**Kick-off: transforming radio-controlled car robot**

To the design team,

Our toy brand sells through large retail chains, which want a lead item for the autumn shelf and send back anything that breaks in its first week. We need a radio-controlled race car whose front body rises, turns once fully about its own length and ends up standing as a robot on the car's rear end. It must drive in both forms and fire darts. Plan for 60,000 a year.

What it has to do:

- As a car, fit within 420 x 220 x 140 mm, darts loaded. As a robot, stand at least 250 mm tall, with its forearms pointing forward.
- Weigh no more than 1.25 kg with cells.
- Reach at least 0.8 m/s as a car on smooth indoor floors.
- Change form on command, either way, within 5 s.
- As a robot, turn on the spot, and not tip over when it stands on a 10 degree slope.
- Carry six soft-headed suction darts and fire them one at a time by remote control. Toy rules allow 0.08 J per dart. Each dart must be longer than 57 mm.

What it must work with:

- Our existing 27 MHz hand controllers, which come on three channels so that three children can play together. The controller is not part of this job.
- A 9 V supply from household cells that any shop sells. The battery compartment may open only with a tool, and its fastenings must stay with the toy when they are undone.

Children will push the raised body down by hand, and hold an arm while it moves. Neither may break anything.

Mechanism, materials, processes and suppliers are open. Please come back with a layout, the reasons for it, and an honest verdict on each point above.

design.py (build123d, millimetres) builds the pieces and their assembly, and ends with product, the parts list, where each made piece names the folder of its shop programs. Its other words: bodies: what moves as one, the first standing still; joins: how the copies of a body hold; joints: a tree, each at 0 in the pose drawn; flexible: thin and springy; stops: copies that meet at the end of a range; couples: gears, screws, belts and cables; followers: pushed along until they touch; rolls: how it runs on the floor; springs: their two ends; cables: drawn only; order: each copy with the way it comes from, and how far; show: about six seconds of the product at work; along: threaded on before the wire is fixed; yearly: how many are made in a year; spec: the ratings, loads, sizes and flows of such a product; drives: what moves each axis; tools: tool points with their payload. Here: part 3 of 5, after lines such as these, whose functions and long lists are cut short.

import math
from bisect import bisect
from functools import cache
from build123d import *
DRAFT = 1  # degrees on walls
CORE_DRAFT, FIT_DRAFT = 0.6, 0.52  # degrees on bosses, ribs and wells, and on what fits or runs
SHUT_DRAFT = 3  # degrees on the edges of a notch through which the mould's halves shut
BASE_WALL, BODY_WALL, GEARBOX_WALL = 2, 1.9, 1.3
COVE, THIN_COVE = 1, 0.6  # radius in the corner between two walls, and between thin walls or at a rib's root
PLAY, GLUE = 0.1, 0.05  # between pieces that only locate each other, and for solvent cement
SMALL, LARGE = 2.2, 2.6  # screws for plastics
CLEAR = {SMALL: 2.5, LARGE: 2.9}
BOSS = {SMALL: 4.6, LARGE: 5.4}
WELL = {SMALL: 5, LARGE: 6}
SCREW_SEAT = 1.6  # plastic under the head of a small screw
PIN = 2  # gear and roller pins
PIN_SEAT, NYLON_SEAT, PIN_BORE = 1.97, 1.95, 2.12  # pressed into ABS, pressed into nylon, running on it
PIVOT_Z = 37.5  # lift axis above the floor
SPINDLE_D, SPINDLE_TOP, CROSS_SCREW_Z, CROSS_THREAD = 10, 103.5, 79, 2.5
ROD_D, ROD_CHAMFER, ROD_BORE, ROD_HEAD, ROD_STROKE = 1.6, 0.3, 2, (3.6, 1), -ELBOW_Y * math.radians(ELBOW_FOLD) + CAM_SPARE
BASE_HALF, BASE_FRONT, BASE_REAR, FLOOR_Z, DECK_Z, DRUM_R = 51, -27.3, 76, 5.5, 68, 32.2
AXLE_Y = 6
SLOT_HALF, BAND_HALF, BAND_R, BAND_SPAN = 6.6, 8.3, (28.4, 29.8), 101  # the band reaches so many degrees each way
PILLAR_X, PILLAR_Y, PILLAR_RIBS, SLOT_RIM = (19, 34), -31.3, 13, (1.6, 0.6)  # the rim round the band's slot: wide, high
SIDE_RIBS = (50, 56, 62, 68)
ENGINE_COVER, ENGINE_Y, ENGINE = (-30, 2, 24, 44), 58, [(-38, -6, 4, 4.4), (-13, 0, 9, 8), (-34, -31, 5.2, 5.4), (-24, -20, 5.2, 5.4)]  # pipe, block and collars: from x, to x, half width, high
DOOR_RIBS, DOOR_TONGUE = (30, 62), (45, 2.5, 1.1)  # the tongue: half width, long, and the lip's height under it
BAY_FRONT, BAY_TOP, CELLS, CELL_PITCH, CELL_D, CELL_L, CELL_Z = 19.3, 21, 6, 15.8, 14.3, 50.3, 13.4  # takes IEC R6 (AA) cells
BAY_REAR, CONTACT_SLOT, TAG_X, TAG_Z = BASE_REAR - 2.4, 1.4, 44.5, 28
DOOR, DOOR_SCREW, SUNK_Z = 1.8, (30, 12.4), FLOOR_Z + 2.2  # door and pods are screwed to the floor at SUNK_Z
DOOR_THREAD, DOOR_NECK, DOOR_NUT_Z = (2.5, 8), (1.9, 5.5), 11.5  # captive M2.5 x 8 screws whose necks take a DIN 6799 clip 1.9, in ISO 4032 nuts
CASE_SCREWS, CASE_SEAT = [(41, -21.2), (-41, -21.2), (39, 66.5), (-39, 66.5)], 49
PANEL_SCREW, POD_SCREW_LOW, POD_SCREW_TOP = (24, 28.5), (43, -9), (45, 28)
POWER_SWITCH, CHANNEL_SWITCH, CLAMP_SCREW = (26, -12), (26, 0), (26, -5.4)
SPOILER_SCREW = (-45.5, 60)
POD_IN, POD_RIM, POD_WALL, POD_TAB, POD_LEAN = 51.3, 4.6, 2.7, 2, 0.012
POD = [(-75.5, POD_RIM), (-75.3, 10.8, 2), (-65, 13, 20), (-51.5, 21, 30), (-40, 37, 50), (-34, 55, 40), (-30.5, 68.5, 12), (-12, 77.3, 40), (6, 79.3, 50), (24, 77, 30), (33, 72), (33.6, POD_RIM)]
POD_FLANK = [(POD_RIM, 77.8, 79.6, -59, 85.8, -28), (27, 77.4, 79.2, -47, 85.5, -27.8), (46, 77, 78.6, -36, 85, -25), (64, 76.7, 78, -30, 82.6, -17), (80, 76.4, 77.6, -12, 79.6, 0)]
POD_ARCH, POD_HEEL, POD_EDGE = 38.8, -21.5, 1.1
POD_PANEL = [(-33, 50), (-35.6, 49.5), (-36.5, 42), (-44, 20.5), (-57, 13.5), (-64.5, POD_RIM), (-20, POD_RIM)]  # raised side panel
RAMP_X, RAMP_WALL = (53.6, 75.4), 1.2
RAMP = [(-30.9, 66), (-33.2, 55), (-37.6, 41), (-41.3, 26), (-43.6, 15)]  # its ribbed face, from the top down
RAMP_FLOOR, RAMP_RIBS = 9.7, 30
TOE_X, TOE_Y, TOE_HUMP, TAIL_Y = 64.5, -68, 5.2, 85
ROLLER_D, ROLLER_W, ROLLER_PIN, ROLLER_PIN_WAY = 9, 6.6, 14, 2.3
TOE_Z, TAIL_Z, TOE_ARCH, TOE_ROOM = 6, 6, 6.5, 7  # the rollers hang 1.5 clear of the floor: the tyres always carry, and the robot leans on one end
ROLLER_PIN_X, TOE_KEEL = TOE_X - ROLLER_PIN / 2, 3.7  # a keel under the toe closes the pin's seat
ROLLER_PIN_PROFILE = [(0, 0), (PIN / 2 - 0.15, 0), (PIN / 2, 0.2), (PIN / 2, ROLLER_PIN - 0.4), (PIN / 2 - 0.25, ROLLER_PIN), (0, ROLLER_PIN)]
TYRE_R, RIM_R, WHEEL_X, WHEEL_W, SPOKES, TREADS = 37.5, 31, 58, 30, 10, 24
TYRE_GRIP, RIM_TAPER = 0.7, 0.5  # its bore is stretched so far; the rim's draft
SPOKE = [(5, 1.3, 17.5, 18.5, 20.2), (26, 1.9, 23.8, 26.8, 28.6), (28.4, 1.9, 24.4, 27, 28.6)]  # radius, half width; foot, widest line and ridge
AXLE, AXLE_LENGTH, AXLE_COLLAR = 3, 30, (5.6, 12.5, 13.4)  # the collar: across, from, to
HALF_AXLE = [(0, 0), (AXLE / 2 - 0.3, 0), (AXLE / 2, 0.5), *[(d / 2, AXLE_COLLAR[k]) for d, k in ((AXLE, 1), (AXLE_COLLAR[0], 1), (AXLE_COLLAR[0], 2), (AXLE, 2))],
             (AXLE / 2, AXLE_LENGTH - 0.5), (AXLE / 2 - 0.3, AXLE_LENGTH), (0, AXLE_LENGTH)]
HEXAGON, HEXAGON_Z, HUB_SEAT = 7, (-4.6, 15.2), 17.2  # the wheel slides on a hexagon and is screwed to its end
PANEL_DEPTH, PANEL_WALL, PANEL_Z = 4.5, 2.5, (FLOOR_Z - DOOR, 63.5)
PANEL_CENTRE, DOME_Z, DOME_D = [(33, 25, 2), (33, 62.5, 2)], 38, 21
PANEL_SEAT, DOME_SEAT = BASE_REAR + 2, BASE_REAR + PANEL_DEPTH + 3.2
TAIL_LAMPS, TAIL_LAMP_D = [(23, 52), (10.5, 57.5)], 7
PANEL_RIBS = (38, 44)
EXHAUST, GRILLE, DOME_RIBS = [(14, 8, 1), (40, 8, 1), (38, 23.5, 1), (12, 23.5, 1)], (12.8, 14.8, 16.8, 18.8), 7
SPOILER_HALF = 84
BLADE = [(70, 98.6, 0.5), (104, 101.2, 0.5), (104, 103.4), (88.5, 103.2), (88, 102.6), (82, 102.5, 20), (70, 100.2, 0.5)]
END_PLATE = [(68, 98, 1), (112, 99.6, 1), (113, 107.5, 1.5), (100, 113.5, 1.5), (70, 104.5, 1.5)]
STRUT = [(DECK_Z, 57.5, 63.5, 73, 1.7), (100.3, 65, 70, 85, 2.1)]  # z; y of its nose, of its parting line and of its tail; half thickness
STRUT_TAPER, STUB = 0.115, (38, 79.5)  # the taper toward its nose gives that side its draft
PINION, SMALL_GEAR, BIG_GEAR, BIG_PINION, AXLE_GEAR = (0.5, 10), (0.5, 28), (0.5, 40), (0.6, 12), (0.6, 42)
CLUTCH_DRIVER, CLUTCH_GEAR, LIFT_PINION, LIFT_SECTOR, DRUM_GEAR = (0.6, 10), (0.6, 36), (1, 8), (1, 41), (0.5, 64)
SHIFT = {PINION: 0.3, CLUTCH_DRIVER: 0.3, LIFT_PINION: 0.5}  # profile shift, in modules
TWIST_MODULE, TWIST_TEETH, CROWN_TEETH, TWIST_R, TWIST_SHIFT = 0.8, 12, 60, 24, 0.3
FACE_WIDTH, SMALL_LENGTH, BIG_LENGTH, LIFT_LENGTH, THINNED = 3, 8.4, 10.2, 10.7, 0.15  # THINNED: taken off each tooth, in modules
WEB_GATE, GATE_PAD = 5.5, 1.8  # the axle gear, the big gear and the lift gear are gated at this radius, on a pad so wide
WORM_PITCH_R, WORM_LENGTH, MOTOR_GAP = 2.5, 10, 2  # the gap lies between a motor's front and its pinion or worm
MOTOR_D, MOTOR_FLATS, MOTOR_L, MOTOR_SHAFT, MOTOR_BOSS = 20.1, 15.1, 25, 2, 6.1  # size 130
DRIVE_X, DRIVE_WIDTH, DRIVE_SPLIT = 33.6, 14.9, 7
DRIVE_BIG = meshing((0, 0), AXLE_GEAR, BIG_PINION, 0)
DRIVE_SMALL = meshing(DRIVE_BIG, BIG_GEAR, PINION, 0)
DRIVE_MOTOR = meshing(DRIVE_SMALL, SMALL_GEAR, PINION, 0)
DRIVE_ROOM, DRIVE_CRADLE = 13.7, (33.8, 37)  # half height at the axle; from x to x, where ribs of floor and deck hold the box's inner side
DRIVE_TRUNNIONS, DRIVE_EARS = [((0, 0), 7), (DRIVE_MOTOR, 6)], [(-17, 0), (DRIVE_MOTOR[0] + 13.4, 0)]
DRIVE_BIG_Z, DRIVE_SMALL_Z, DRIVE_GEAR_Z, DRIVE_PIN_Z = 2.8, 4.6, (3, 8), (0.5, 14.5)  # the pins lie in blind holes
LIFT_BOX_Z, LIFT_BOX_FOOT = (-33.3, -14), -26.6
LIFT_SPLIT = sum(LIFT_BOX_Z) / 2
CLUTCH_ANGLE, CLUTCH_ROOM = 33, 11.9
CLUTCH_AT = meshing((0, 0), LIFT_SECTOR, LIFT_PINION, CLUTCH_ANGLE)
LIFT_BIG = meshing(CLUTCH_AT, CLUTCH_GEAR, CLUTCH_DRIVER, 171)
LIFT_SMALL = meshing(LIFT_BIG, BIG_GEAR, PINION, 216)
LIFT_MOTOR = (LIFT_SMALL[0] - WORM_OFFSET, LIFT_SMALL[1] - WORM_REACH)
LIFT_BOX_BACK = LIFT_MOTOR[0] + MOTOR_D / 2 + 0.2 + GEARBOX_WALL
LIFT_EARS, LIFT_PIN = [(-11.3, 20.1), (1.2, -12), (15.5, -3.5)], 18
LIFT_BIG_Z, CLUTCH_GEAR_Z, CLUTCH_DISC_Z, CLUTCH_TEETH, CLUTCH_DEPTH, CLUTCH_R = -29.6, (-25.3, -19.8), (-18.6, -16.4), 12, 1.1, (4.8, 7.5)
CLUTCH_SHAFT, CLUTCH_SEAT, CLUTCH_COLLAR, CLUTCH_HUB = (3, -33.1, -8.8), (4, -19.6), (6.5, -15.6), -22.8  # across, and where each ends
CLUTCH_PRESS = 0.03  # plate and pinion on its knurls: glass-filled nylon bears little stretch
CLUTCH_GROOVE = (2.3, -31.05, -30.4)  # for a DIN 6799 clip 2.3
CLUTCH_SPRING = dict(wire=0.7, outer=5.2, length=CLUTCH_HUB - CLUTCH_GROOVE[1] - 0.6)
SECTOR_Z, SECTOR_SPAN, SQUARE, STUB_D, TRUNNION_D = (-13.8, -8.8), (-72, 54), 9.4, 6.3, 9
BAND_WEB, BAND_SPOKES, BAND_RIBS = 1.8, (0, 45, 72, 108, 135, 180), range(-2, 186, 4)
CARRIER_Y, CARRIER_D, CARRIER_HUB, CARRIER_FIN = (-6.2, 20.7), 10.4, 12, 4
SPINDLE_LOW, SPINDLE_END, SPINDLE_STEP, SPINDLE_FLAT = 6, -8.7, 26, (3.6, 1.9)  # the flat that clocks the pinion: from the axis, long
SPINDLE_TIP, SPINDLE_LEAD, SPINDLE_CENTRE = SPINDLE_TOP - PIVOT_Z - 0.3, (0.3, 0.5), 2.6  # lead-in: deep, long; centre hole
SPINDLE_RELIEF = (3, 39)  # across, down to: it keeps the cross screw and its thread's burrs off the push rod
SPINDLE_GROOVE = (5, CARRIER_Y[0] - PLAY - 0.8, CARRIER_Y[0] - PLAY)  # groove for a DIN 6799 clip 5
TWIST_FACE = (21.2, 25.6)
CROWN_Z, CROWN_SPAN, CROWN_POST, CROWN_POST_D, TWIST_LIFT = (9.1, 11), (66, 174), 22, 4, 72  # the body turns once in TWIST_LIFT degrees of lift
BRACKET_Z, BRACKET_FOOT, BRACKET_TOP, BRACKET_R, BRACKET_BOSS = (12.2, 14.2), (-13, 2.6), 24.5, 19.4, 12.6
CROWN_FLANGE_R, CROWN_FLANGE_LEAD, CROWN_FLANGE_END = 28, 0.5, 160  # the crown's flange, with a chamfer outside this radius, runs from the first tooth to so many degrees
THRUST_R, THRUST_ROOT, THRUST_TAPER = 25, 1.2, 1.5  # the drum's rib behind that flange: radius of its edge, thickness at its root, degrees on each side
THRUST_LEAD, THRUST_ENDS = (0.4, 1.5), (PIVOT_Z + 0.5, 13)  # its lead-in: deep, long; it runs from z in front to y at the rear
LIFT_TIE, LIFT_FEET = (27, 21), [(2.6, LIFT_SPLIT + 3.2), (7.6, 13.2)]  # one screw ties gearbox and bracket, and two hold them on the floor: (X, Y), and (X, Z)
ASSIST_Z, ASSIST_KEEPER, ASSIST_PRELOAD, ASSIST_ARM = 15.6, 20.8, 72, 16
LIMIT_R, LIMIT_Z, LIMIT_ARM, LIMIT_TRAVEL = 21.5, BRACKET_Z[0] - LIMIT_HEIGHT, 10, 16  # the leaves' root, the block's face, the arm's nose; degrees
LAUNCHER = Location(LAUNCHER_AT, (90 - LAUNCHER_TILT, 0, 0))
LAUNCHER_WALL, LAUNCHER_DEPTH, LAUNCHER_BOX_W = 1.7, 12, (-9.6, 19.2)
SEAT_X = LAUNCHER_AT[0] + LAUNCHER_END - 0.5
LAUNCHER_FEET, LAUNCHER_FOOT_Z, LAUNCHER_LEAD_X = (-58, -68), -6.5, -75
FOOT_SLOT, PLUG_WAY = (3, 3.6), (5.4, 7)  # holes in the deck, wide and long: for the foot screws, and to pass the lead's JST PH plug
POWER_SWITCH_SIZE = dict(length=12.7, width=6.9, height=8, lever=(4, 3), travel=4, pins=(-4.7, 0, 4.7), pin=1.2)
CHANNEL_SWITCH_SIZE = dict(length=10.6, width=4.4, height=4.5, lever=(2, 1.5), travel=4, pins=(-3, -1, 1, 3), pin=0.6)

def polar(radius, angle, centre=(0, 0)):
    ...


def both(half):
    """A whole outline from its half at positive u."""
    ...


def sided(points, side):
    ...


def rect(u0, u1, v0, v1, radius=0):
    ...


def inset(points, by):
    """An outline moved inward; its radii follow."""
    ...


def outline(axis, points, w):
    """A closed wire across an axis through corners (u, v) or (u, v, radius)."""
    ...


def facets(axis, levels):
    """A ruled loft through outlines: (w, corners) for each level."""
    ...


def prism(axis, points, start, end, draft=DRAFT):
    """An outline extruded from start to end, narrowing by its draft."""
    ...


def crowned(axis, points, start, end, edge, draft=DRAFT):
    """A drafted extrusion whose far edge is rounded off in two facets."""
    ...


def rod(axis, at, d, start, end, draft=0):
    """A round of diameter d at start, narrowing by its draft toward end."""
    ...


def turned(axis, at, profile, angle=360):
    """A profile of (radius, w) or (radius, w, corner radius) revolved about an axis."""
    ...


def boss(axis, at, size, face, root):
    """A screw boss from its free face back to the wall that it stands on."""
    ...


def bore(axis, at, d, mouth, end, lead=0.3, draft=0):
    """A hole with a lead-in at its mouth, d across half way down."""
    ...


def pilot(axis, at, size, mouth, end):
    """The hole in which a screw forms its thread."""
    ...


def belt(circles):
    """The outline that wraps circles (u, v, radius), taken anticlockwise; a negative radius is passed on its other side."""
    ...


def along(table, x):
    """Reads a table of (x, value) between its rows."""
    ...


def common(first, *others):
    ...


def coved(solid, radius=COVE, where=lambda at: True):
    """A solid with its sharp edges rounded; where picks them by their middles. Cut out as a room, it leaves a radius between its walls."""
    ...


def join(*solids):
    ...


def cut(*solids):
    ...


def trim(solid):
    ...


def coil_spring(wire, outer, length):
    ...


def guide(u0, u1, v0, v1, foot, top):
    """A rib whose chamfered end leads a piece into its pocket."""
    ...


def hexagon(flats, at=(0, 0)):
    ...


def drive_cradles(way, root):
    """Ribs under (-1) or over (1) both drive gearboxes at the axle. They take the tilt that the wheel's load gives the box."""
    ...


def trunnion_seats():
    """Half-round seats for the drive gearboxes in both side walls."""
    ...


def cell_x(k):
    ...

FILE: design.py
def drum(wall=0):
    radius, deck = DRUM_R - wall, DECK_Z - wall
    side = rod("x", (0, PIVOT_Z), 2 * radius, -55, 55).fuse(prism("x", rect(0, 80, 30, deck), -55, 55, 0))
    return common(side, prism("z", inset(rect(-BASE_HALF, BASE_HALF, -DRUM_R - 3, BASE_REAR, 2.5 * (wall < BASE_WALL)), wall), PIVOT_Z - wall, 75, CORE_DRAFT))


def launcher_seat(depth=0):
    """The slope in the deck on which the launcher's box lies."""
    ends = [(LAUNCHER * Pos(0, LAUNCHER_BOX_W[0] - depth, z)).position for z in (14, -25)]
    return common(prism("x", [*[(p.Y, p.Z) for p in ends], (ends[1].Y, 80), (ends[0].Y, 80)], -10, 60, 0), prism("z", rect(SEAT_X - depth, 60, 30, 100), 80, 45))


def engine(rows, wall=0):
    """The dummy engine on the deck, or with a wall the room in it."""
    foot = DECK_Z - 1 - wall
    for x0, x1, half, high in rows:
        half, top, round_ = half - wall, DECK_Z + high - wall, min(half, 4) - wall - 0.2
        side = [(ENGINE_Y - half - 0.2, foot), (ENGINE_Y - half, top, round_), (ENGINE_Y + half, top, round_), (ENGINE_Y + half + 0.2, foot)]
        yield common(prism("x", side, x0 - 1, x1 + 1, 0), prism("z", rect(x0 + wall, x1 - wall, 40, 75), foot, 80))


def thrust_rib():
    """An arc in the drum behind the crown's flange. It takes the force that parts the twist's teeth."""
    root, (deep, long), slope = DRUM_R - BASE_WALL, THRUST_LEAD, math.tan(math.radians(THRUST_TAPER))
    face = lambda r: CROWN_Z[1] + PLAY + (CROWN_FLANGE_R - r) * slope
    back = lambda r: face(root) + THRUST_ROOT - (root - r) * slope
    ring = turned("x", (0, PIVOT_Z), [(DRUM_R, face(DRUM_R)), (THRUST_R + long, face(THRUST_R + long)), (THRUST_R, face(THRUST_R) + deep), (THRUST_R, back(THRUST_R)), (DRUM_R, back(DRUM_R))])
    (foot, rear), over = THRUST_ENDS, PIVOT_Z + BRACKET_TOP + 3 * PLAY
    return common(ring, prism("x", [(-DRUM_R, foot), (0, foot), (0, over), (rear, over), (rear, 72), (-DRUM_R, 72)], CROWN_Z[0], BRACKET_Z[1], 0))


def make_upper_base():
    under = DECK_Z - BASE_WALL
    with BuildPart() as base:
        join(drum(), *[prism("z", rect(side * (BASE_HALF - 1.4), side * (BASE_HALF + 0.8), y - 1.5, y + 1.5), PIVOT_Z, DECK_Z - 9, CORE_DRAFT) for y in SIDE_RIBS for side in (1, -1)])
        join(crowned("z", rect(*ENGINE_COVER, 2), DECK_Z - 1, DECK_Z + 1.2, 0.8), *engine(ENGINE))
        wide, high = SLOT_RIM
        rim = turned("x", (0, PIVOT_Z), [(DRUM_R - 1, -SLOT_HALF - wide - 0.9), (DRUM_R + high, 0.2 - SLOT_HALF - wide), (DRUM_R + high, SLOT_HALF + wide - 0.2), (DRUM_R - 1, SLOT_HALF + wide + 0.9)])
        join(common(rim, prism("z", rect(-15, 15, -40, 15), PIVOT_Z, 75, 0)))
        cut(launcher_seat(), coved(drum(BASE_WALL).cut(launcher_seat(BASE_WALL)), 0.8 * COVE, lambda at: at.Z > PIVOT_Z), *engine(ENGINE[:2], BASE_WALL))
        fill = drum(1).cut(launcher_seat(1))
        low, high = LIFT_BOX_Z
        posts = [boss("z", at, LARGE, CASE_SEAT + 2, 72) for at in CASE_SCREWS] + [boss("z", at, LARGE, DECK_Z - 8, 72) for at in both([POD_SCREW_TOP])]
        posts += [prism("z", rect(low + 3, high - 3, CLUTCH_AT[0] - 0.8, CLUTCH_AT[0] + 0.8), PIVOT_Z + CLUTCH_AT[1] + CLUTCH_ROOM + GEARBOX_WALL + 0.25, 72, -CORE_DRAFT)]
        posts += [guide(x, x + 1.9, 12.2, 20, 72, PIVOT_Z + BRACKET_TOP - 3) for x in (BRACKET_Z[0] - 1.9 - PLAY, BRACKET_Z[1] + PLAY)] + drive_cradles(1, 72)
        posts += [prism("z", rect(BRACKET_Z[0] - 1, BRACKET_Z[1] + 1, 12, 13.6), PIVOT_Z + BRACKET_TOP + PLAY, 72, -CORE_DRAFT)]
        posts += [guide(high + PLAY, high + 2, 8, 22, 72, PIVOT_Z + 23.5)]
        posts += [prism("z", rect(ASSIST_KEEPER, ASSIST_KEEPER + 1.4, 6.8, 11), PIVOT_Z + 0.5, 72, -CORE_DRAFT)]  # keeps the assist spring on its boss
        post_y, post_z = polar(CROWN_POST, 180 - TWIST_LIFT, (0, PIVOT_Z))  # the crown's post ends the lowering against this rib
        posts += [prism("z", rect(ASSIST_Z - 0.6, ASSIST_Z + 1.2, -26, post_y - CROWN_POST_D / 2 - PLAY), post_z - 2.4, 72, -CORE_DRAFT), thrust_rib()]
        join(*[common(post, fill) for post in posts])
        cut(*[pilot("z", at, LARGE, CASE_SEAT + 2, CASE_SEAT + depth) for at, depth in zip(CASE_SCREWS, (9.5, 9.5, 11.5, 16.5))], *[pilot("z", at, LARGE, DECK_Z, DECK_Z - 9) for at in both([POD_SCREW_TOP])])
        cut(prism("z", rect(-SLOT_HALF - 0.2, SLOT_HALF + 0.2, -40, SPINDLE_D / 2 + 0.38, 3), PIVOT_Z - 1, 75, CORE_DRAFT), *trunnion_seats())  # the slot's end stops the body upright
        cut(rod("z", SPOILER_SCREW, CLEAR[LARGE], under - 1, 70))
        for x, z, (across, long) in [*[(x, LAUNCHER_FOOT_Z, FOOT_SLOT) for x in LAUNCHER_FEET], (LAUNCHER_LEAD_X, 0, PLUG_WAY)]:
            p = (LAUNCHER * Pos(x, LAUNCHER_BOX_W[0] - BASE_WALL / 2, z)).position
            cut(prism("z", rect(p.X - across / 2, p.X + across / 2, p.Y - long / 2, p.Y + long / 2, 1.2), 55, 75, 0))
    return base.part


def make_battery_door():
    """Its tongue lies on the rear panel's lip, and two captive screws hold its front; with these undone it swings down and draws out."""
    (x, y), (half, long, lip), under = DOOR_SCREW, DOOR_TONGUE, FLOOR_Z - DOOR
    front, rear = BAY_FRONT - 2.3, BASE_REAR - long - 0.3
    with BuildPart() as door:
        join(prism("z", both([(x - 5, front), (x - 4, y - 4, 3), (x + 4, y - 4, 3), (x + 5, front), (49, front, 2), (49, rear + 1, 0.5), (half + 0.4, rear + 1), (half + 0.4, rear)]), FLOOR_Z, under, 0))
        join(prism("x", [(rear - 2, under + lip), (BASE_REAR - 0.3, under + lip), (BASE_REAR - 0.3, FLOOR_Z + 0.2), (rear, FLOOR_Z + 0.6), (rear - 2, FLOOR_Z + 0.6)], -half, half, 0))
        join(*[prism("z", rect(-48.4, 48.4, y, y + 1.4), FLOOR_Z, CELL_Z - CELL_D / 2 - PLAY, 0) for y in DOOR_RIBS])  # ribs that locate it and hold the cells
        join(*[prism("z", rect(cell_x(k + 0.5) - 0.7, cell_x(k + 0.5) + 0.7, BAY_FRONT + 2.5, BAY_REAR - 4), FLOOR_Z, FLOOR_Z + 4.5) for k in range(CELLS - 1)])  # and ribs between the cells that stiffen it
        for at in both([DOOR_SCREW]):
            join(rod("z", at, 7.8, FLOOR_Z - 0.5, SUNK_Z, DRAFT))
            cut(rod("z", at, 5.4, under, SUNK_Z - DOOR, DRAFT), rod("z", at, DOOR_THREAD[0] + 0.2, 0, 8))
    return door.part


def make_switch_clamp():
    """It takes the finger's push on both slide switches."""
    low, high = (FLOOR_Z + BASE_WALL + size["height"] for size in (CHANNEL_SWITCH_SIZE, POWER_SWITCH_SIZE))
    x, y = CLAMP_SCREW
    with BuildPart() as clamp:
        join(prism("z", rect(x - 3.5, x + 3.5, y - 2.9, CHANNEL_SWITCH[1] - 0.9, 1), high, low), prism("z", rect(x - 3.5, x + 3.5, POWER_SWITCH[1] + 1.4, y + 2.4, 1), high, high + SCREW_SEAT))
        cut(rod("z", CLAMP_SCREW, CLEAR[SMALL], low, high + SCREW_SEAT, -CORE_DRAFT))
    return clamp.part


def pod_plan(wall=0):
    def level(z, toe, shin_x, shin_y, flank_x, flank_y):
        inner = POD_IN + (z - POD_RIM) * POD_LEAN
        return z - max(wall, 0) * (z == POD_RIM), inset([(inner, -80), (toe - 0.35, -80), (shin_x, shin_y), (flank_x, flank_y), (flank_x, 45), (inner, 45)], wall)

    return facets("z", [level(*row) for row in POD_FLANK])


def pod_edge(way):
    """What rounds the outer (1) or the inner (-1) edge of the pod's top, from the toe to the rear."""
    rim, sections = Wire(outline("x", POD, 0).edges()[2:-2]), []
    for share in (k / 24 for k in range(-1, 26)):
        within = min(max(share, 0), 1)
        at, on = rim @ within, rim % within
        toe, shin_x, shin_y, flank_x, flank_y = (along([(row[0], row[n]) for row in POD_FLANK], at.Z) for n in range(1, 6))
        flank = along([(-80, toe - 0.35), (shin_y, shin_x), (flank_y, flank_x), (45, flank_x)], at.Y)
        corner = at + Vector(flank if way > 0 else POD_IN + (at.Z - POD_RIM) * POD_LEAN, 0, 0) + on * ((share - within) * rim.length)
        place = lambda out, up: corner + Vector(way * out, -on.Z * up, on.Y * up) * POD_EDGE
        ends = place(-1.8, 0.4), place(0.6, -2.1)
        sections.append(Wire([Edge.make_three_point_arc(ends[0], place(-0.4, -0.4), ends[1]), Edge.make_line(ends[1], place(1, 1)), Edge.make_line(place(1, 1), ends[0])]))
    return Solid.make_loft(sections)


def channel_side(depth):
    return inset([(RAMP[0][0] + 0.8, 74), *RAMP[:-1], (-44.4, RAMP_FLOOR, 5), (-90, RAMP_FLOOR), (-90, 74)], -depth)


def channel(depth, spread):
    """The room in front of the ramp's face, moved in by depth and widened by spread."""
    return common(prism("x", channel_side(depth), 40, 90, 0), prism("z", rect(RAMP_X[0] - spread, RAMP_X[1] + spread, -95, 0), 5, 75, -CORE_DRAFT))


def ramp_seat(spread):
    """The channel in which the ramp is glued."""
    return coved(channel(RAMP_WALL, spread), COVE, lambda at: at.Y > POD[0][0] - 5 and at.Z < RAMP[0][1] + 7)


def channel_root():
    """The radius between the channel's back and the pod's inner wall."""
    def section(y, z):
        x, y = POD_IN + POD_WALL + (z - POD_RIM) * POD_LEAN - 0.1, y - 0.1
        return z, [(x - 1, y - 1), (x + 2, y - 1), (x + 2, y), (x, y, 1.3 * COVE), (x, y + 2), (x - 1, y + 2)]

    back = [(z, y) for y, z, _ in channel_side(RAMP_WALL + 2.2)[5::-1]]
    return facets("z", [section(along(back, z), z) for z in (RAMP[-1][1] + 1, *[z for z, _ in back[1:4]], RAMP[0][1] + 2)])


def hump():
    radius = TOE_ROOM + 1.5
    side = [(TOE_Y - radius - 0.1, POD_RIM), (TOE_Y - radius, TOE_ARCH + radius, radius - 0.1), (TOE_Y + radius, TOE_ARCH + radius, radius - 0.1), (TOE_Y + radius + 0.1, POD_RIM)]
    hood = common(prism("x", side, 50, 80, 0), prism("z", rect(TOE_X - TOE_HUMP, TOE_X + TOE_HUMP, -90, -50), 0, 20)).solid()
    return hood.fillet(POD_EDGE, [edge for edge in hood.edges() if edge.center().Z > POD_RIM + PLAY and abs(edge.center().X - TOE_X) > 1])

def toe_pin_seat():
    """A blind seat for the roller's pin, with a wider way to it from the inner side."""
    seat, way, end = PIN_SEAT / 2, ROLLER_PIN_WAY / 2, ROLLER_PIN_X + ROLLER_PIN
    return turned("x", (TOE_Y, TOE_Z), [(0, 10), (way + 0.07, 10), (way + 0.07, POD_IN), (way, ROLLER_PIN_X - 0.3), (seat, ROLLER_PIN_X), (seat, end), (0, end)])


@cache
def make_pod_left():
    axle, (low_x, low_y), (top_x, top_y) = (AXLE_Y, PIVOT_Z), POD_SCREW_LOW, POD_SCREW_TOP
    gap = TOE_ROOM
    with BuildPart() as pod:
        join(common(prism("x", POD, 45, 90, 0), pod_plan()))
        cut(pod_edge(1), pod_edge(-1))
        join(common(prism("x", POD_PANEL, 76.5, 90, 0), pod_plan(-0.5)))
        cut(ramp_seat(0))
        join(hump(), prism("x", [(TOE_Y + u, z) for u, z in both([(1.5, TOE_KEEL), (3, POD_RIM)])], POD_IN, ROLLER_PIN_X + ROLLER_PIN + 1.5, 0))
        room = common(prism("x", [(-59.5, 0), (-59, 12.5), *inset(POD, POD_WALL)[3:-2], (45, 63.5), (45, 0)], 45, 90, 0), pod_plan(POD_WALL)).cut(channel(RAMP_WALL + 2.2, 2.2))
        cut(coved(room.solids().sort_by(SortBy.VOLUME)[-1], COVE, lambda at: at.X < RAMP_X[0] + POD_WALL and at.Z > RAMP[0][1]).cut(channel_root()))
        cut(prism("x", [(-2, 0), (-1.3, 66), (50, 66), (50, 0)], 45, 56, 0))  # the inner wall clears the axle
        cut(rod("x", axle, 2 * POD_ARCH, 55, 95), prism("x", [(POD_HEEL, 0), (POD_HEEL + 0.5, PIVOT_Z), (10, 66), (50, 66), (50, 0)], 55, 95, 0))
        cut(common(prism("x", [(TOE_Y - gap - 0.2, 0), (TOE_Y - gap, TOE_ARCH + gap, gap - 0.1), (TOE_Y + gap, TOE_ARCH + gap, gap - 0.1), (TOE_Y + gap + 0.2, 0)], 50, 80, 0),
                   prism("z", rect(TOE_X - ROLLER_W / 2 - 0.35, TOE_X + ROLLER_W / 2 + 0.35, -90, -50), 0, 20, CORE_DRAFT)))
        cut(toe_pin_seat())
        # Tabs that are screwed to the base
        join(prism("z", [(low_x - 4, low_y - 4, 3), (POD_IN + 1.9, low_y - 6), (POD_IN + 1.9, low_y + 6), (low_x - 4, low_y + 4, 3)], SUNK_Z, SUNK_Z - POD_TAB, 0))
        join(prism("z", [(top_x - 4, top_y - 4, 3), (POD_IN + 2, top_y - 6), (POD_IN + 2, top_y + 4), (top_x - 4, top_y + 4, 3)], DECK_Z, DECK_Z + POD_TAB, 0))
        cut(rod("z", POD_SCREW_LOW, CLEAR[LARGE], 0, 8), rod("z", POD_SCREW_TOP, CLEAR[LARGE], 60, 71))
    return pod.part


def make_pod_right():
    return mirror(make_pod_left(), Plane.YZ)


def make_ramp():
    face, top, foot = [(z, y) for y, z in RAMP[::-1]], RAMP[0][1], RAMP[-1][1]
    inner, outer = RAMP_X[0] + 1, RAMP_X[1] - 1

    def section(y, z):
        lean = (z - 5) * math.tan(math.radians(CORE_DRAFT))
        return z, [(inner - lean, -90), (outer + lean, -90), (outer + lean, y, COVE / 2), (inner - lean, y, COVE / 2)]

    steps = []
    for k in range(RAMP_RIBS):
        z0, z1 = (top - (top - foot) * j / RAMP_RIBS for j in (k, k + 1))
        steps.append(facets("z", [section(along(face, z0) - 0.15, z0 if k else top + 1), section(along(face, z0) - 0.18, z1)]))
    toe = common(prism("x", [(along(face, foot) - 0.15, foot), (-44.6, RAMP_FLOOR, 5), (-90, RAMP_FLOOR), (-90, foot)], 40, 90, 0), prism("z", rect(inner, outer, -95, 0), 5, 75, -CORE_DRAFT))
    with BuildPart() as ramp:
        join(common(ramp_seat(-0.05), prism("x", inset(POD, 0.1), 45, 90, 0), prism("z", rect(45, 90, -73.8, 0), 5, RAMP[0][1], 0)))
        cut(*steps, coved(toe, COVE / 2, lambda at: at.Y > -80 and at.Z < foot - PLAY))
        cut(prism("z", rect(TOE_X - TOE_HUMP - PLAY, TOE_X + TOE_HUMP + PLAY, -90, TOE_Y + TOE_ROOM + 1.7), 0, 20, 0))
    return ramp.part


def make_roller():
    radius, half = ROLLER_D / 2, ROLLER_W / 2
    with BuildPart() as roller:
        join(turned("z", (0, 0), [(PIN_BORE / 2, -half), (radius - 0.3, -half, 1.2), (radius, 0, 15), (radius - 0.3, half, 1.2), (PIN_BORE / 2, half)]))
    return roller.part


def make_roller_pin():
    with BuildPart() as pin:
        join(turned("z", (0, 0), ROLLER_PIN_PROFILE))
    return pin.part


def make_rear_wheel():
    low, high = HEXAGON_Z[0] + 0.2, HEXAGON_Z[1]
    with BuildPart() as wheel:
        join(turned("z", (0, 0), [(RIM_R - 3.2, 0), (RIM_R - RIM_TAPER, 0), (RIM_R, WHEEL_W - 2), (RIM_R + 2.2, WHEEL_W - 2), (RIM_R + 2.16, WHEEL_W, 0.7), (RIM_R - 3.8, WHEEL_W - 0.6, 1), (RIM_R - 4.4, WHEEL_W - 3.15),
                                  (RIM_R - 3.7, WHEEL_W - 4.2)]))
        cut(groove(RIM_R - 2.3, RIM_R - 1, WHEEL_W, WHEEL_W - 1.4))
        join(turned("z", (0, 0), [(0, low), (5.3, low), (5.55, HUB_SEAT), (6.7, HUB_SEAT), (6.8, 19.2), (6.5, 20.6, 1), (0, 21.4)]))
        spoke = facets("x", [(r, both([(0.7 * half, foot), (half, widest), (0.45 * half, ridge)])) for r, half, foot, widest, ridge in SPOKE])
        with PolarLocations(0, SPOKES):
            add(spoke)
        cut(prism("z", hexagon(HEXAGON + PLAY), low, high, FIT_DRAFT), rod("z", (0, 0), CLEAR[LARGE], high, HUB_SEAT), rod("z", (0, 0), WELL[LARGE] - 0.6, HUB_SEAT, 22, -DRAFT))
    return wheel.part


def make_wheel_driver():
    """It is pressed on the axle while the gearbox lies on the bench."""
    (low, high), bottom = HEXAGON_Z, DRIVE_X + AXLE_LENGTH - WHEEL_X
    tip = HEXAGON - 2 * (high - low) * math.tan(math.radians(FIT_DRAFT))
    with BuildPart() as driver:
        join(facets("z", [(low, hexagon(HEXAGON)), (high - 0.8, hexagon(tip + 0.02)), (high, hexagon(tip - 1))]))
        cut(bore("z", (0, 0), AXLE - 0.08, low, bottom, 0.4), pilot("z", (0, 0), LARGE, high, bottom + 2))
    return driver.part


def make_tyre():
    width = WHEEL_W - 2
    with BuildPart() as tyre:
        join(turned("z", (0, 0), [(RIM_R - RIM_TAPER - TYRE_GRIP, 0), (TYRE_R - 0.35, 0, 2.5), (TYRE_R, width / 2, 100), (TYRE_R - 0.35, width, 2.5), (RIM_R - TYRE_GRIP, width)]))
        lug = facets("z", [(z, rect(TYRE_R - deep, TYRE_R + 1, -half, half)) for z, deep, half in ((-1, 2.4, 2.2), (5.5, 1.6, 1.7), (6.5, 1.55, 0.8), (width / 2 - 0.6, 1.3, 0.6))])
        cut(*[Rot(0, 0, 180 / TREADS * k) * (Pos(0, 0, width) * Rot(180, 0, 0) * lug if k % 2 else lug) for k in range(2 * TREADS)])  # staggered grooves, each open to one side
    return tyre.part


def make_rear_panel():
    face, (low, high) = BASE_REAR + PANEL_DEPTH, PANEL_Z
    frame, centre = rect(-BASE_HALF, BASE_HALF, low, high, 2), both(PANEL_CENTRE)
    axle, (half, long, lip) = (TAIL_Y, TAIL_Z), DOOR_TONGUE
    with BuildPart() as panel:
        join(crowned("y", frame, BASE_REAR, face, 1), crowned("y", centre, face - 1, face + 2, 1), turned("y", (0, DOME_Z), [(0, face), (DOME_D / 2 + 4.5, face), (DOME_D / 2 + 2, face + 4), (0, face + 4)]))
        for side in (1, -1):
            join(facets("y", [(face - 1, sided(EXHAUST, side)), (face + 6, inset(sided(EXHAUST, side), 1.6))]))
            join(*[turned("y", at, [(0, face), (TAIL_LAMP_D / 2 + 0.2, face), (TAIL_LAMP_D / 2, face + 3.8, 1.3), (0, face + 4.1)]) for at in sided(TAIL_LAMPS, side)])
            join(*[prism("y", rect(side * x, side * (x + 1.6), 27, high - 3), face - 1, face + 1) for x in PANEL_RIBS])
        cut(prism("y", inset(frame, PANEL_WALL), BASE_REAR - 1, face - PANEL_WALL), prism("y", inset(centre, PANEL_WALL), BASE_REAR, face + 2 - PANEL_WALL), rod("y", (0, DOME_Z), DOME_D + 1, BASE_REAR, face + 2, 20))
        for side in (1, -1):
            cut(prism("y", inset(sided(EXHAUST, side), 2.2), BASE_REAR, face + 3, 8), prism("y", inset(sided(EXHAUST, side), 3.2), face + 7, face + 5, 5), *[rod("y", at, 3.4, BASE_REAR, face + 2, 2) for at in sided(TAIL_LAMPS, side)])
        join(*[prism("y", rect(side * 14.8, side * 37.4, z - 0.5, z + 0.5), face + 4.5, face + 5.7, 5) for z in GRILLE for side in (1, -1)])
        spine = prism("z", [(DOME_D / 2 + 0.6, face + 2.5), (DOME_D / 2 + 0.6, face + 4.5), (DOME_D / 2 + 2.6, face + 4.5), (DOME_D / 2 + 5.2, face + 1), (DOME_D / 2 + 3, face + 1)], -0.5, 0.5, 0)
        join(*[Pos(0, 0, DOME_Z) * Rot(0, -180 / (DOME_RIBS - 1) * k, 0) * spine for k in range(DOME_RIBS)])
        join(prism("y", rect(-half, half, low + 0.03, low + lip - PLAY), BASE_REAR + 1, BASE_REAR - long, 0))  # lip under the battery door's tongue
        fork = common(prism("y", rect(-ROLLER_PIN / 2, ROLLER_PIN / 2, low + 0.02, 14.8, 1), BASE_REAR, TAIL_Y + 6), prism("x", [(BASE_REAR, 0), (TAIL_Y + 2.5, 0), (TAIL_Y + 4, 7, 4), (TAIL_Y + 1, 17, 4), (BASE_REAR, 18)], -10, 10, 0))
        join(fork)
        cut(prism("y", rect(-ROLLER_W / 2 - 0.3, ROLLER_W / 2 + 0.3, -1, TAIL_Z + ROLLER_D / 2 + 1), BASE_REAR + 1.8, TAIL_Y + 8, -CORE_DRAFT), rod("x", axle, PIN_SEAT, -9, 9))
        for at in both([PANEL_SCREW]):
            join(rod("y", at, WELL[LARGE] + 2.6, BASE_REAR, face + 1, -CORE_DRAFT))
            cut(rod("y", at, WELL[LARGE], PANEL_SEAT, face + 3, -CORE_DRAFT), rod("y", at, CLEAR[LARGE], BASE_REAR - 1, face))
        cut(rod("y", (0, DOME_Z), DOME_D + PLAY, face + 5, DOME_SEAT), rod("y", (0, DOME_Z), 4, face, face + 5))
    return panel.part


def make_rear_dome():
    radius = DOME_D / 2
    with BuildPart() as dome:
        join(turned("z", (0, 0), [(0, -2), (1.9, -2), (1.97, 2.9), (radius - 3.8, 2.4, 3), (radius - 1.6, 0), (radius, 0), (radius - 0.025, 1.3), (radius - 3.6, 4.2, 8), (0, 4.7)]))
        cut(rod("z", (0, 0), 1.5, -2, 2.8, CORE_DRAFT))
    return dome.part


def make_spoiler():
    x = SPOILER_SCREW[0]
    top = [(LAUNCHER * Pos(0, LAUNCHER_BOX_W[1], z)).position for z in (12, -12)]
    with BuildPart() as spoiler:
        join(prism("x", BLADE, -SPOILER_HALF, SPOILER_HALF, 0))
        for side in (1, -1):
            join(common(prism("x", END_PLATE, side * (SPOILER_HALF - 3), side * (SPOILER_HALF + 6), 0), prism("y", sided([(SPOILER_HALF - 1, 97), (SPOILER_HALF + 2.2, 97), (SPOILER_HALF + 1.7, 115), (SPOILER_HALF - 0.5, 115), (SPOILER_HALF - 1, 103.5)], side), 60, 120, 0)))
        strut = facets("z", [(z, both([(half - STRUT_TAPER * (line - nose), nose, 0.8), (half, line), (half, tail, 1)])) for z, nose, line, tail, half in STRUT])
        join(Pos(x, 0, 0) * strut, boss("z", SPOILER_SCREW, LARGE, DECK_Z + 9, DECK_Z))
        join(prism("z", rect(STUB[0] - 1.6, STUB[0] + 1.6, STUB[1] - 4.5, STUB[1] + 4.5, 1), 100.5, 85).cut(prism("x", [(top[0].Y, top[0].Z), (top[1].Y, top[1].Z), (top[1].Y, 80), (top[0].Y, 80)], 0, 60, 0)))
        cut(pilot("z", SPOILER_SCREW, LARGE, DECK_Z, DECK_Z + 7.5))
    return spoiler.part


# ---- Gears
def teeth(module, count, first=0, last=None, shift=0):
    """The involute outline of a gear with a tooth on +x; with last, a sector that closes at its centre."""
    pitch, base = module * count / 2, module * count / 2 * math.cos(math.radians(20))
    tip, root = pitch + (1 + shift / 2) * module, pitch - (1.15 - shift) * module
    involute = lambda r: math.degrees(math.tan(a := math.acos(min(base / r, 1))) - a)
    half = lambda r: math.degrees((math.pi / 2 - THINNED + 2 * shift * math.tan(math.radians(20))) * module / 2 / pitch) + involute(pitch) - involute(r)
    start, edges, foot = max(base, root), [], lambda k, side: polar(root, 360 / count * k + side * half(root))
    for k in range(first, count if last is None else last + 1):
        flanks = [[polar(r, 360 / count * k + side * half(r)) for r in (start, (start + tip) / 2, tip)] for side in (-1, 1)]
        edges += [Edge.make_three_point_arc(*flank) for flank in flanks] + [Edge.make_line(flanks[0][2], flanks[1][2])]
        edges += [Edge.make_line(foot(k, side), flank[0]) for side, flank in zip((-1, 1), flanks) if root < base]
        edges += [Edge.make_line(foot(k, 1), foot(k + 1, -1))] if k != last else [Edge.make_line(foot(k, 1), (0, 0)), Edge.make_line((0, 0), foot(first, -1))]
    return Wire(edges)


def toothed(gear, start, end, first=0, last=None):
    return Solid.extrude(Pos(0, 0, start) * Face(teeth(*gear, first, last, SHIFT.get(gear, 0))), (0, 0, end - start))


def groove(inner, outer, mouth, floor):
    """A ring that thins a wheel's web."""
    return turned("z", (0, 0), [(inner, mouth), (outer, mouth), (outer - 0.15, floor), (inner + 0.15, floor)])


def gate_pad(face, web):
    """It carries a wheel's gate, outside the boss on which the hub runs."""
    return rod("z", (WEB_GATE, 0), GATE_PAD, face, web, -SHUT_DRAFT)


def timed(at, gear, other_at, other, other_angle):
    """The angle at which a gear has a gap for the other's tooth."""
    toward = math.degrees(math.atan2(at[1] - other_at[1], at[0] - other_at[0]))
    return toward + 180 + 180 / gear[1] + (toward - other_angle) * other[1] / gear[1]


def make_motor_pinion():
    with BuildPart() as pinion:
        join(toothed(PINION, 0, 6))
        cut(bore("z", (0, 0), MOTOR_SHAFT - 0.06, 0, 7, 0.2))
    return pinion.part


def make_small_gear():
    with BuildPart() as gear:
        join(toothed(SMALL_GEAR, 0, FACE_WIDTH), toothed(PINION, FACE_WIDTH, SMALL_LENGTH))
        cut(groove(2.6, 5, 0, 1.3), bore("z", (0, 0), PIN_BORE, 0, 10, 0.2))
    return gear.part


def stepped_gear(pinion, length):
    with BuildPart() as gear:
        join(toothed(BIG_GEAR, 0, FACE_WIDTH), toothed(pinion, FACE_WIDTH, length))
        cut(groove(2.8, 8, 0, 1.3), bore("z", (0, 0), PIN_BORE + 0.06, length, 0, 0.2, FIT_DRAFT))
        join(gate_pad(0, 1.3))
    return gear.part


def make_big_gear():
    return stepped_gear(BIG_PINION, BIG_LENGTH)


def make_lift_gear():
    return stepped_gear(CLUTCH_DRIVER, LIFT_LENGTH)


def make_axle_gear():
    low, high = DRIVE_GEAR_Z
    with BuildPart() as gear:
        join(toothed(AXLE_GEAR, low, high), rod("z", (0, 0), 6.6, high, AXLE_COLLAR[1], DRAFT))
        cut(groove(3.6, 10.2, low, low + 1.6), groove(3.6, 10.2, high, high - 1.6), bore("z", (0, 0), AXLE - 0.08, AXLE_COLLAR[1], 0))
        join(gate_pad(low, low + 1.6))
    return gear.part


def make_half_axle():
    with BuildPart() as axle:
        join(turned("z", (0, 0), HALF_AXLE))
    return axle.part


def make_worm():
    module = SMALL_GEAR[0]
    lead, tip, root = math.pi * module, WORM_PITCH_R + module, WORM_PITCH_R - 1.25 * module
    gap = lambda r: lead / 4 + 0.02 + (r - WORM_PITCH_R) * math.tan(math.radians(20))
    section = Face(outline("y", [(root, -gap(root)), (tip + 0.05, -gap(tip + 0.05)), (tip + 0.05, gap(tip + 0.05)), (root, gap(root))], 0))
    turn = Solid.sweep(section, Wire([Edge.make_helix(lead, lead, WORM_PITCH_R)]), is_frenet=True)
    with BuildPart() as worm:
        join(Rot(0, 0, 40) * rod("z", (0, 0), 2 * tip, 0, WORM_LENGTH))
        for k in range(-1, 7):
            cut(Pos(0, 0, k * lead) * turn)
        cut(rod("z", (0, 0), MOTOR_SHAFT - 0.06, 0, WORM_LENGTH))
    return worm.part


# ---- Gearboxes
def gearbox_half(room, split, face, ears, tapped):
    """A tray round the room, from the split to its face, with a boss or a plate at each ear."""
    way = math.copysign(1, face - split)
    tray = prism("z", inset(room, -GEARBOX_WALL - 0.14), split, face)
    lugs = [rod("z", at, BOSS[SMALL] + 0.8, split, split + way * (6.5 if tapped else SCREW_SEAT), CORE_DRAFT) for at in ears]
    holes = [pilot("z", at, SMALL, split, split + way * 7) if tapped else rod("z", at, CLEAR[SMALL], split, split + way * 2) for at in ears]
    holes += [] if tapped else [rod("z", at, WELL[SMALL] - 0.4, split + way * SCREW_SEAT, face + way, -CORE_DRAFT) for at in ears]
    return tray.fuse(*lugs).cut(prism("z", inset(room, -0.14), split, face - way * GEARBOX_WALL), *holes)


def drive_room():
    return belt([(0, -0.2, DRIVE_ROOM - 0.2), (DRIVE_MOTOR[0] + 3, -2.6, 7), (DRIVE_MOTOR[0] + 3, 2.6, 7), (0, 0.2, DRIVE_ROOM - 0.2)])


def motor_socket(size, start, end, draft):
    return Pos(*DRIVE_MOTOR) * common(rod("z", (0, 0), MOTOR_D + size, start, end, draft), prism("z", rect(-15, 15, -(MOTOR_FLATS + size) / 2, (MOTOR_FLATS + size) / 2), start, end, draft))


def make_drive_lid():
    with BuildPart() as lid:
        join(gearbox_half(drive_room(), DRIVE_SPLIT, 0, DRIVE_EARS, True), motor_socket(2.8, 0.5, -11, CORE_DRAFT))
        join(rod("z", (0, 0), 5.8, 1, DRIVE_GEAR_Z[0] - 0.15), rod("z", DRIVE_BIG, 4.4, 1, DRIVE_BIG_Z - 0.15), rod("z", DRIVE_SMALL, 4.6, 1, DRIVE_SMALL_Z - 0.15, CORE_DRAFT))
        cut(motor_socket(-0.04, 0, -12, -CORE_DRAFT), rod("z", DRIVE_MOTOR, MOTOR_BOSS + PLAY, -1, 2), rod("z", (0, 0), AXLE + 0.15, -1, DRIVE_GEAR_Z[0]))
        cut(*[rod("z", at, NYLON_SEAT, DRIVE_PIN_Z[0], 6) for at in (DRIVE_BIG, DRIVE_SMALL)])
    return lid.part


def make_drive_case():
    inner = DRIVE_WIDTH - GEARBOX_WALL
    with BuildPart() as case:
        join(gearbox_half(drive_room(), DRIVE_SPLIT, DRIVE_WIDTH, DRIVE_EARS, False))
        join(*[rod("z", at, d + 0.04, inner + 0.5, DRIVE_WIDTH + length, FIT_DRAFT) for (at, d), length in zip(DRIVE_TRUNNIONS, (4.6, 2.4))], *[rod("z", at, 4.4, DRIVE_WIDTH + 0.3, inner - 0.45) for at in (DRIVE_BIG, DRIVE_SMALL)])
        cut(bore("z", (0, 0), AXLE + 0.18, inner, DRIVE_WIDTH + 4.6, 0.3, FIT_DRAFT), rod("z", DRIVE_MOTOR, 3.2, inner, DRIVE_WIDTH + 1.1), *[bore("z", at, PIN + 0.04, inner - 0.45, DRIVE_PIN_Z[1] + PLAY, 0.2) for at in (DRIVE_BIG, DRIVE_SMALL)])
    return case.part


def lift_room():
    (u, v), half = LIFT_MOTOR, MOTOR_D / 2 + 0.08
    foot = LIFT_BOX_FOOT + GEARBOX_WALL + 0.14
    return belt([(u - half + 0.4, foot + 0.4, 0.4), (u + half - 0.4, foot + 0.4, 0.4), (u + half + 2.5, -6, -2.5), (*CLUTCH_AT, CLUTCH_ROOM), (*LIFT_BIG, 10.9), (u - 1.5, v + 11, 2.3), (u - half + 1.5, v, 1.5)])


def lift_box_half(face, tapped):
    (u, v), way = LIFT_MOTOR, math.copysign(1, face - LIFT_SPLIT)
    wall = face - way * GEARBOX_WALL
    with BuildPart() as half:
        join(gearbox_half(lift_room(), LIFT_SPLIT, face, LIFT_EARS, tapped))
        join(*[prism("z", rect(u - 10.5, u + 10.5, v - down - 0.6, v - down + 0.6), wall + way * 0.5, LIFT_SPLIT + way * (MOTOR_FLATS / 2 + 0.02), 0) for down in (4, 17)])  # cradle
        join(prism("z", rect(u - 10.5, u + 4, v + PLAY, v + 1.4), LIFT_SPLIT, wall + way * 0.5, -CORE_DRAFT))
        cut(rod("y", (u, LIFT_SPLIT), MOTOR_BOSS + PLAY, v - 1, v + 2), prism("z", rect(u - 8.5, u + 8.5, LIFT_BOX_FOOT - 1, LIFT_BOX_FOOT + 2), LIFT_SPLIT, LIFT_SPLIT + way * 3.4))
    return half.part


def web(start, end, top, root):
    """A rib in a gearbox from one place to another."""
    reach, angle = math.dist(start, end), math.degrees(math.atan2(end[1] - start[1], end[0] - start[0]))
    return Pos(*start) * Rot(0, 0, angle) * prism("z", rect(0, reach, -0.55, 0.55), top, root, -CORE_DRAFT)


def make_lift_lid():
    """Its stub is one bearing of the lift. Ribs carry the stub's load into the walls, and its post is screwed to the twist bracket."""
    face, (foot_x, foot_z) = LIFT_BOX_Z[1], LIFT_FEET[0]
    wall, small_top, big_top = face - GEARBOX_WALL, LIFT_SPLIT + FACE_WIDTH / 2 + 0.15, LIFT_BIG_Z + LIFT_LENGTH + 0.15
    with BuildPart() as lid:
        join(lift_box_half(face, True), rod("z", (0, 0), STUB_D + 0.08, face - 0.5, -5.2, FIT_DRAFT), rod("z", LIFT_SMALL, 4.8, small_top, wall + 0.5, -CORE_DRAFT), rod("z", LIFT_BIG, 4.8, big_top, wall + 0.5, -CORE_DRAFT))
        join(rod("z", (0, 0), 5.2, small_top + 0.6, wall + 0.5, -CORE_DRAFT), *[web((0, 0), end, top, wall + 0.5) for end, top in ((LIFT_SMALL, small_top + 0.8), ((1, -4.9), small_top + 0.8), ((12, -2.2), small_top + 0.8), (LIFT_BIG, big_top + 0.4))],
             web(LIFT_SMALL, (-5.4, 20.8), big_top + 0.4, wall + 0.5))
        join(boss("z", LIFT_TIE, LARGE, BRACKET_Z[0], face - 0.5), prism("z", rect(LIFT_BOX_BACK - 1, foot_x + 3, LIFT_BOX_FOOT, LIFT_BOX_FOOT + 8.4), LIFT_SPLIT, 2 * foot_z - LIFT_SPLIT, FIT_DRAFT))
        cut(bore("z", CLUTCH_AT, CLUTCH_SHAFT[0] + 0.15, wall, face + 1, 0.2), rod("z", (0, 0), 2.8, -5.2, small_top + 2, CORE_DRAFT), rod("z", LIFT_TIE, 2.8, wall, 2, CORE_DRAFT))
        cut(*[bore("z", at, PIN + 0.08, top, LIFT_BOX_Z[0] + LIFT_PIN + 0.15, 0.6, FIT_DRAFT) for at, top in ((LIFT_SMALL, small_top), (LIFT_BIG, big_top))])
        cut(pilot("z", LIFT_TIE, LARGE, BRACKET_Z[0], BRACKET_Z[0] - 8), pilot("y", LIFT_FEET[0], LARGE, LIFT_BOX_FOOT, LIFT_BOX_FOOT + 7))
    return lid.part


def make_lift_case():
    """The gears' pins are pressed in flush; they also dowel the lid."""
    face = LIFT_BOX_Z[0]
    wall, bearing = face + GEARBOX_WALL, CLUTCH_GROOVE[1] - 0.3
    tops = {LIFT_SMALL: LIFT_SPLIT + FACE_WIDTH / 2 - SMALL_LENGTH - 0.15, LIFT_BIG: LIFT_BIG_Z - 0.15}
    with BuildPart() as case:
        join(lift_box_half(face, False), rod("z", CLUTCH_AT, 6.4, wall - 0.5, bearing), *[rod("z", at, 4.8, wall - 0.5, top) for at, top in tops.items()])
        cut(bore("z", CLUTCH_AT, CLUTCH_SHAFT[0] + 0.15, bearing, face, 0.4), *[bore("z", at, NYLON_SEAT, top, face, 0.2) for at, top in tops.items()])
    return case.part


def dogs(foot, way, turn):
    """The ratchet teeth of one half of the slip clutch."""
    def section(r):
        half = math.pi * r / CLUTCH_TEETH / 2 - 0.04
        return [(-half - 0.45, foot), (half + 0.45, foot), (half - 0.45, foot + way * CLUTCH_DEPTH), (-half + 0.45, foot + way * CLUTCH_DEPTH)]

    tooth = facets("x", [(r, section(r)) for r in (CLUTCH_R[0], CLUTCH_R[1] - 0.3)])
    return [Rot(0, 0, 360 / CLUTCH_TEETH * (k + turn)) * tooth for k in range(CLUTCH_TEETH)]


def make_clutch_gear():
    low, high = CLUTCH_GEAR_Z
    with BuildPart() as gear:
        join(toothed(CLUTCH_GEAR, low, high), *dogs(high, 1, 0.5))
        cut(rod("z", (0, 0), 17.2, low, CLUTCH_HUB, 3), groove(3.2, 8.4, CLUTCH_HUB, high - 2), bore("z", (0, 0), CLUTCH_SHAFT[0] + 0.12, high, low, 0.2))
    return gear.part


def make_clutch_plate():
    (low, high), (seat, end) = CLUTCH_DISC_Z, CLUTCH_SEAT
    with BuildPart() as plate:
        join(rod("z", (0, 0), 2 * CLUTCH_R[1], low, high), rod("z", (0, 0), 7.6, low, end), *dogs(low, -1, 0))
        cut(bore("z", (0, 0), seat - CLUTCH_PRESS, high, end, 0.2))
    return plate.part


def clutch_shaft_profile():
    (d, start, end), (seat, seat_end), (collar, collar_end), high = CLUTCH_SHAFT, CLUTCH_SEAT, CLUTCH_COLLAR, CLUTCH_DISC_Z[1]
    return [(0, start), (d / 2 - 0.3, start), (d / 2, start + 0.4), (d / 2, seat_end), (seat / 2, seat_end + 0.3), (seat / 2, high), (collar / 2, high), (collar / 2, collar_end), (d / 2, collar_end),
            (d / 2, end - 0.4), (d / 2 - 0.3, end), (0, end)]


def make_clutch_shaft():
    neck, start, end = CLUTCH_GROOVE
    with BuildPart() as shaft:
        join(turned("z", (0, 0), clutch_shaft_profile()))
        cut(turned("z", (0, 0), rect(neck / 2, CLUTCH_SHAFT[0], start, end)))
    return shaft.part


def make_clutch_pinion():
    with BuildPart() as pinion:
        join(toothed(LIFT_PINION, *SECTOR_Z))
        cut(bore("z", (0, 0), CLUTCH_SHAFT[0] - CLUTCH_PRESS, *SECTOR_Z))
    return pinion.part


def make_clutch_spring():
    return coil_spring(**CLUTCH_SPRING)


def square(play):
    return rect(-SQUARE / 2 - play, SQUARE / 2 + play, -SQUARE / 2 - play, SQUARE / 2 + play, 1.9 + play)


def make_lift_sector():
    low, high = SECTOR_Z
    first, last = (round(angle * LIFT_SECTOR[1] / 360) for angle in SECTOR_SPAN)
    with BuildPart() as sector:
        join(toothed(LIFT_SECTOR, low, high, first, last), rod("z", (0, 0), 15.6, low, high))
        pocket = [polar(r, angle) for r, angles in ((8.6, (-58, -30, 10, 41)), (17, (46, 24, 1, -22, -44, -64))) for angle in angles]
        cut(prism("z", pocket, low, low + 1.5, 3), prism("z", pocket, high, high - 1.5, 3), prism("z", square(0.01), high, low, FIT_DRAFT))
    return sector.part


def make_band():
    inner, outer = BAND_R
    foot = SECTOR_Z[1] + PLAY
    with BuildPart() as band:
        join(Rot(0, 0, 90 - BAND_SPAN) * turned("z", (0, 0), [(inner - 0.1, -BAND_HALF), (outer, -BAND_HALF), (outer - 0.2, BAND_HALF), (inner + 0.1, BAND_HALF)], 2 * BAND_SPAN))
        cut(*[rod("z", polar(outer + 0.55, angle), 1.9, -BAND_HALF + 1.8, BAND_HALF + 1, -CORE_DRAFT) for angle in BAND_RIBS if abs(angle - 90) > 8])
        trim(prism("z", rect(-35, 35, -inner * math.sin(math.radians(BAND_SPAN - 90)) + 0.1, 35), -BAND_HALF, BAND_HALF))
        join(rod("z", (0, 0), 16, foot, foot + BAND_WEB))
        join(*[Rot(0, 0, angle) * prism("z", rect(6, inner + 0.4, -2.5, 2.5), -BAND_HALF, foot + BAND_WEB, 0) for angle in BAND_SPOKES])
        cut(prism("z", square(0.03), -12, 0, 0), rod("y", (0, 0), SPINDLE_D + 0.4, 26, 35))
    return band.part


def make_carrier():
    """Above the axis its fin takes the crown along; below it, its arm presses the limit switches."""
    shoulder, flange, half = SECTOR_Z[1] + PLAY + BAND_WEB + 0.05, CROWN_Z[0] - PLAY, CARRIER_FIN / 2
    with BuildPart() as carrier:
        join(rod("y", (0, 0), CARRIER_D, *CARRIER_Y), rod("z", (0, 0), CARRIER_HUB, 0, shoulder, CORE_DRAFT), rod("z", (0, 0), CARRIER_HUB, 0, flange, CORE_DRAFT))
        join(prism("z", square(0), shoulder, LIFT_BOX_Z[1] + PLAY, FIT_DRAFT), rod("z", (0, 0), TRUNNION_D, flange, BRACKET_Z[1] + 3, FIT_DRAFT))
        join(prism("z", rect(-half - 0.05, half + 0.05, 0, CARRIER_Y[1] - 0.3), 0, flange, FIT_DRAFT), facets("z", [(z, rect(-half, half, CARRIER_Y[0] - lean, -3)) for z, lean in ((0, 0), (LIMIT_Z - 1, 0.08))]))
        join(prism("z", both([(half, -LIMIT_ARM - half, half - 0.05), (half, -3)]), LIMIT_Z - 1, flange, 0),
             prism("z", both([(half, -LIMIT_ARM - half, half - 0.05), (half, 2.5 - LIMIT_ARM)]), flange, CROWN_Z[1] + 0.3, 0))
        cut(bore("y", (0, 0), SPINDLE_LOW + 0.12, CARRIER_Y[1], CARRIER_Y[0] - 0.1), bore("z", (0, 0), STUB_D + 0.15, LIFT_BOX_Z[1] + PLAY, -4.8, 0.3, FIT_DRAFT), rod("z", (0, 0), 5.6, BRACKET_Z[1] + 3, 4.8, CORE_DRAFT))
    return carrier.part

def make_spindle():
    (neck, start, end), (deep, long), (flat, flat_length), (relief, floor) = SPINDLE_GROOVE, SPINDLE_LEAD, SPINDLE_FLAT, SPINDLE_RELIEF
    sunk, point = (SPINDLE_CENTRE - ROD_BORE) / 2 / math.tan(math.radians(30)), (relief - ROD_BORE) / 2 / math.tan(math.radians(59))
    with BuildPart() as spindle:
        join(turned("z", (0, 0), [(ROD_BORE / 2, SPINDLE_END + sunk), (SPINDLE_CENTRE / 2, SPINDLE_END), (SPINDLE_LOW / 2 - deep, SPINDLE_END), (SPINDLE_LOW / 2, SPINDLE_END + long), (SPINDLE_LOW / 2, SPINDLE_STEP, 0.2),
                                  (SPINDLE_D / 2, SPINDLE_STEP), (SPINDLE_D / 2, SPINDLE_TIP - long), (SPINDLE_D / 2 - deep, SPINDLE_TIP), (relief / 2 + 0.5, SPINDLE_TIP), (relief / 2, SPINDLE_TIP - 0.87),
                                  (relief / 2, floor), (ROD_BORE / 2, floor - point)]))
        cut(turned("z", (0, 0), rect(neck / 2, SPINDLE_LOW, start, end)), rod("y", (0, CROSS_SCREW_Z - PIVOT_Z), CROSS_THREAD, -SPINDLE_D, 0),
            prism("z", rect(-SPINDLE_D, SPINDLE_D, -SPINDLE_D, -flat), SPINDLE_STEP - 1, SPINDLE_STEP + flat_length, 0))
    return spindle.part


def make_twist_pinion():
    """It slides over the journal up to the spindle's step, where its jaw lies on the flat."""
    flat, long = SPINDLE_FLAT
    with BuildPart() as pinion:
        join(Solid.make_loft([Pos(0, 0, r) * Rot(0, 0, 180 / TWIST_TEETH) * teeth(TWIST_MODULE * r / TWIST_R, TWIST_TEETH, shift=TWIST_SHIFT) for r in TWIST_FACE], ruled=True))
        join(rod("z", (0, 0), 7.25, TWIST_FACE[0], CARRIER_Y[1] + 0.05), rod("z", (0, 0), SPINDLE_D + 0.1, TWIST_FACE[1], SPINDLE_STEP + long - 0.2, DRAFT))
        cut(prism("z", rect(-SPINDLE_D, SPINDLE_D, -flat - 0.02, SPINDLE_D), SPINDLE_STEP, SPINDLE_STEP + long, -FIT_DRAFT), bore("z", (0, 0), SPINDLE_LOW + 0.14, SPINDLE_STEP, CARRIER_Y[1], 0.3, FIT_DRAFT))
    return pinion.part
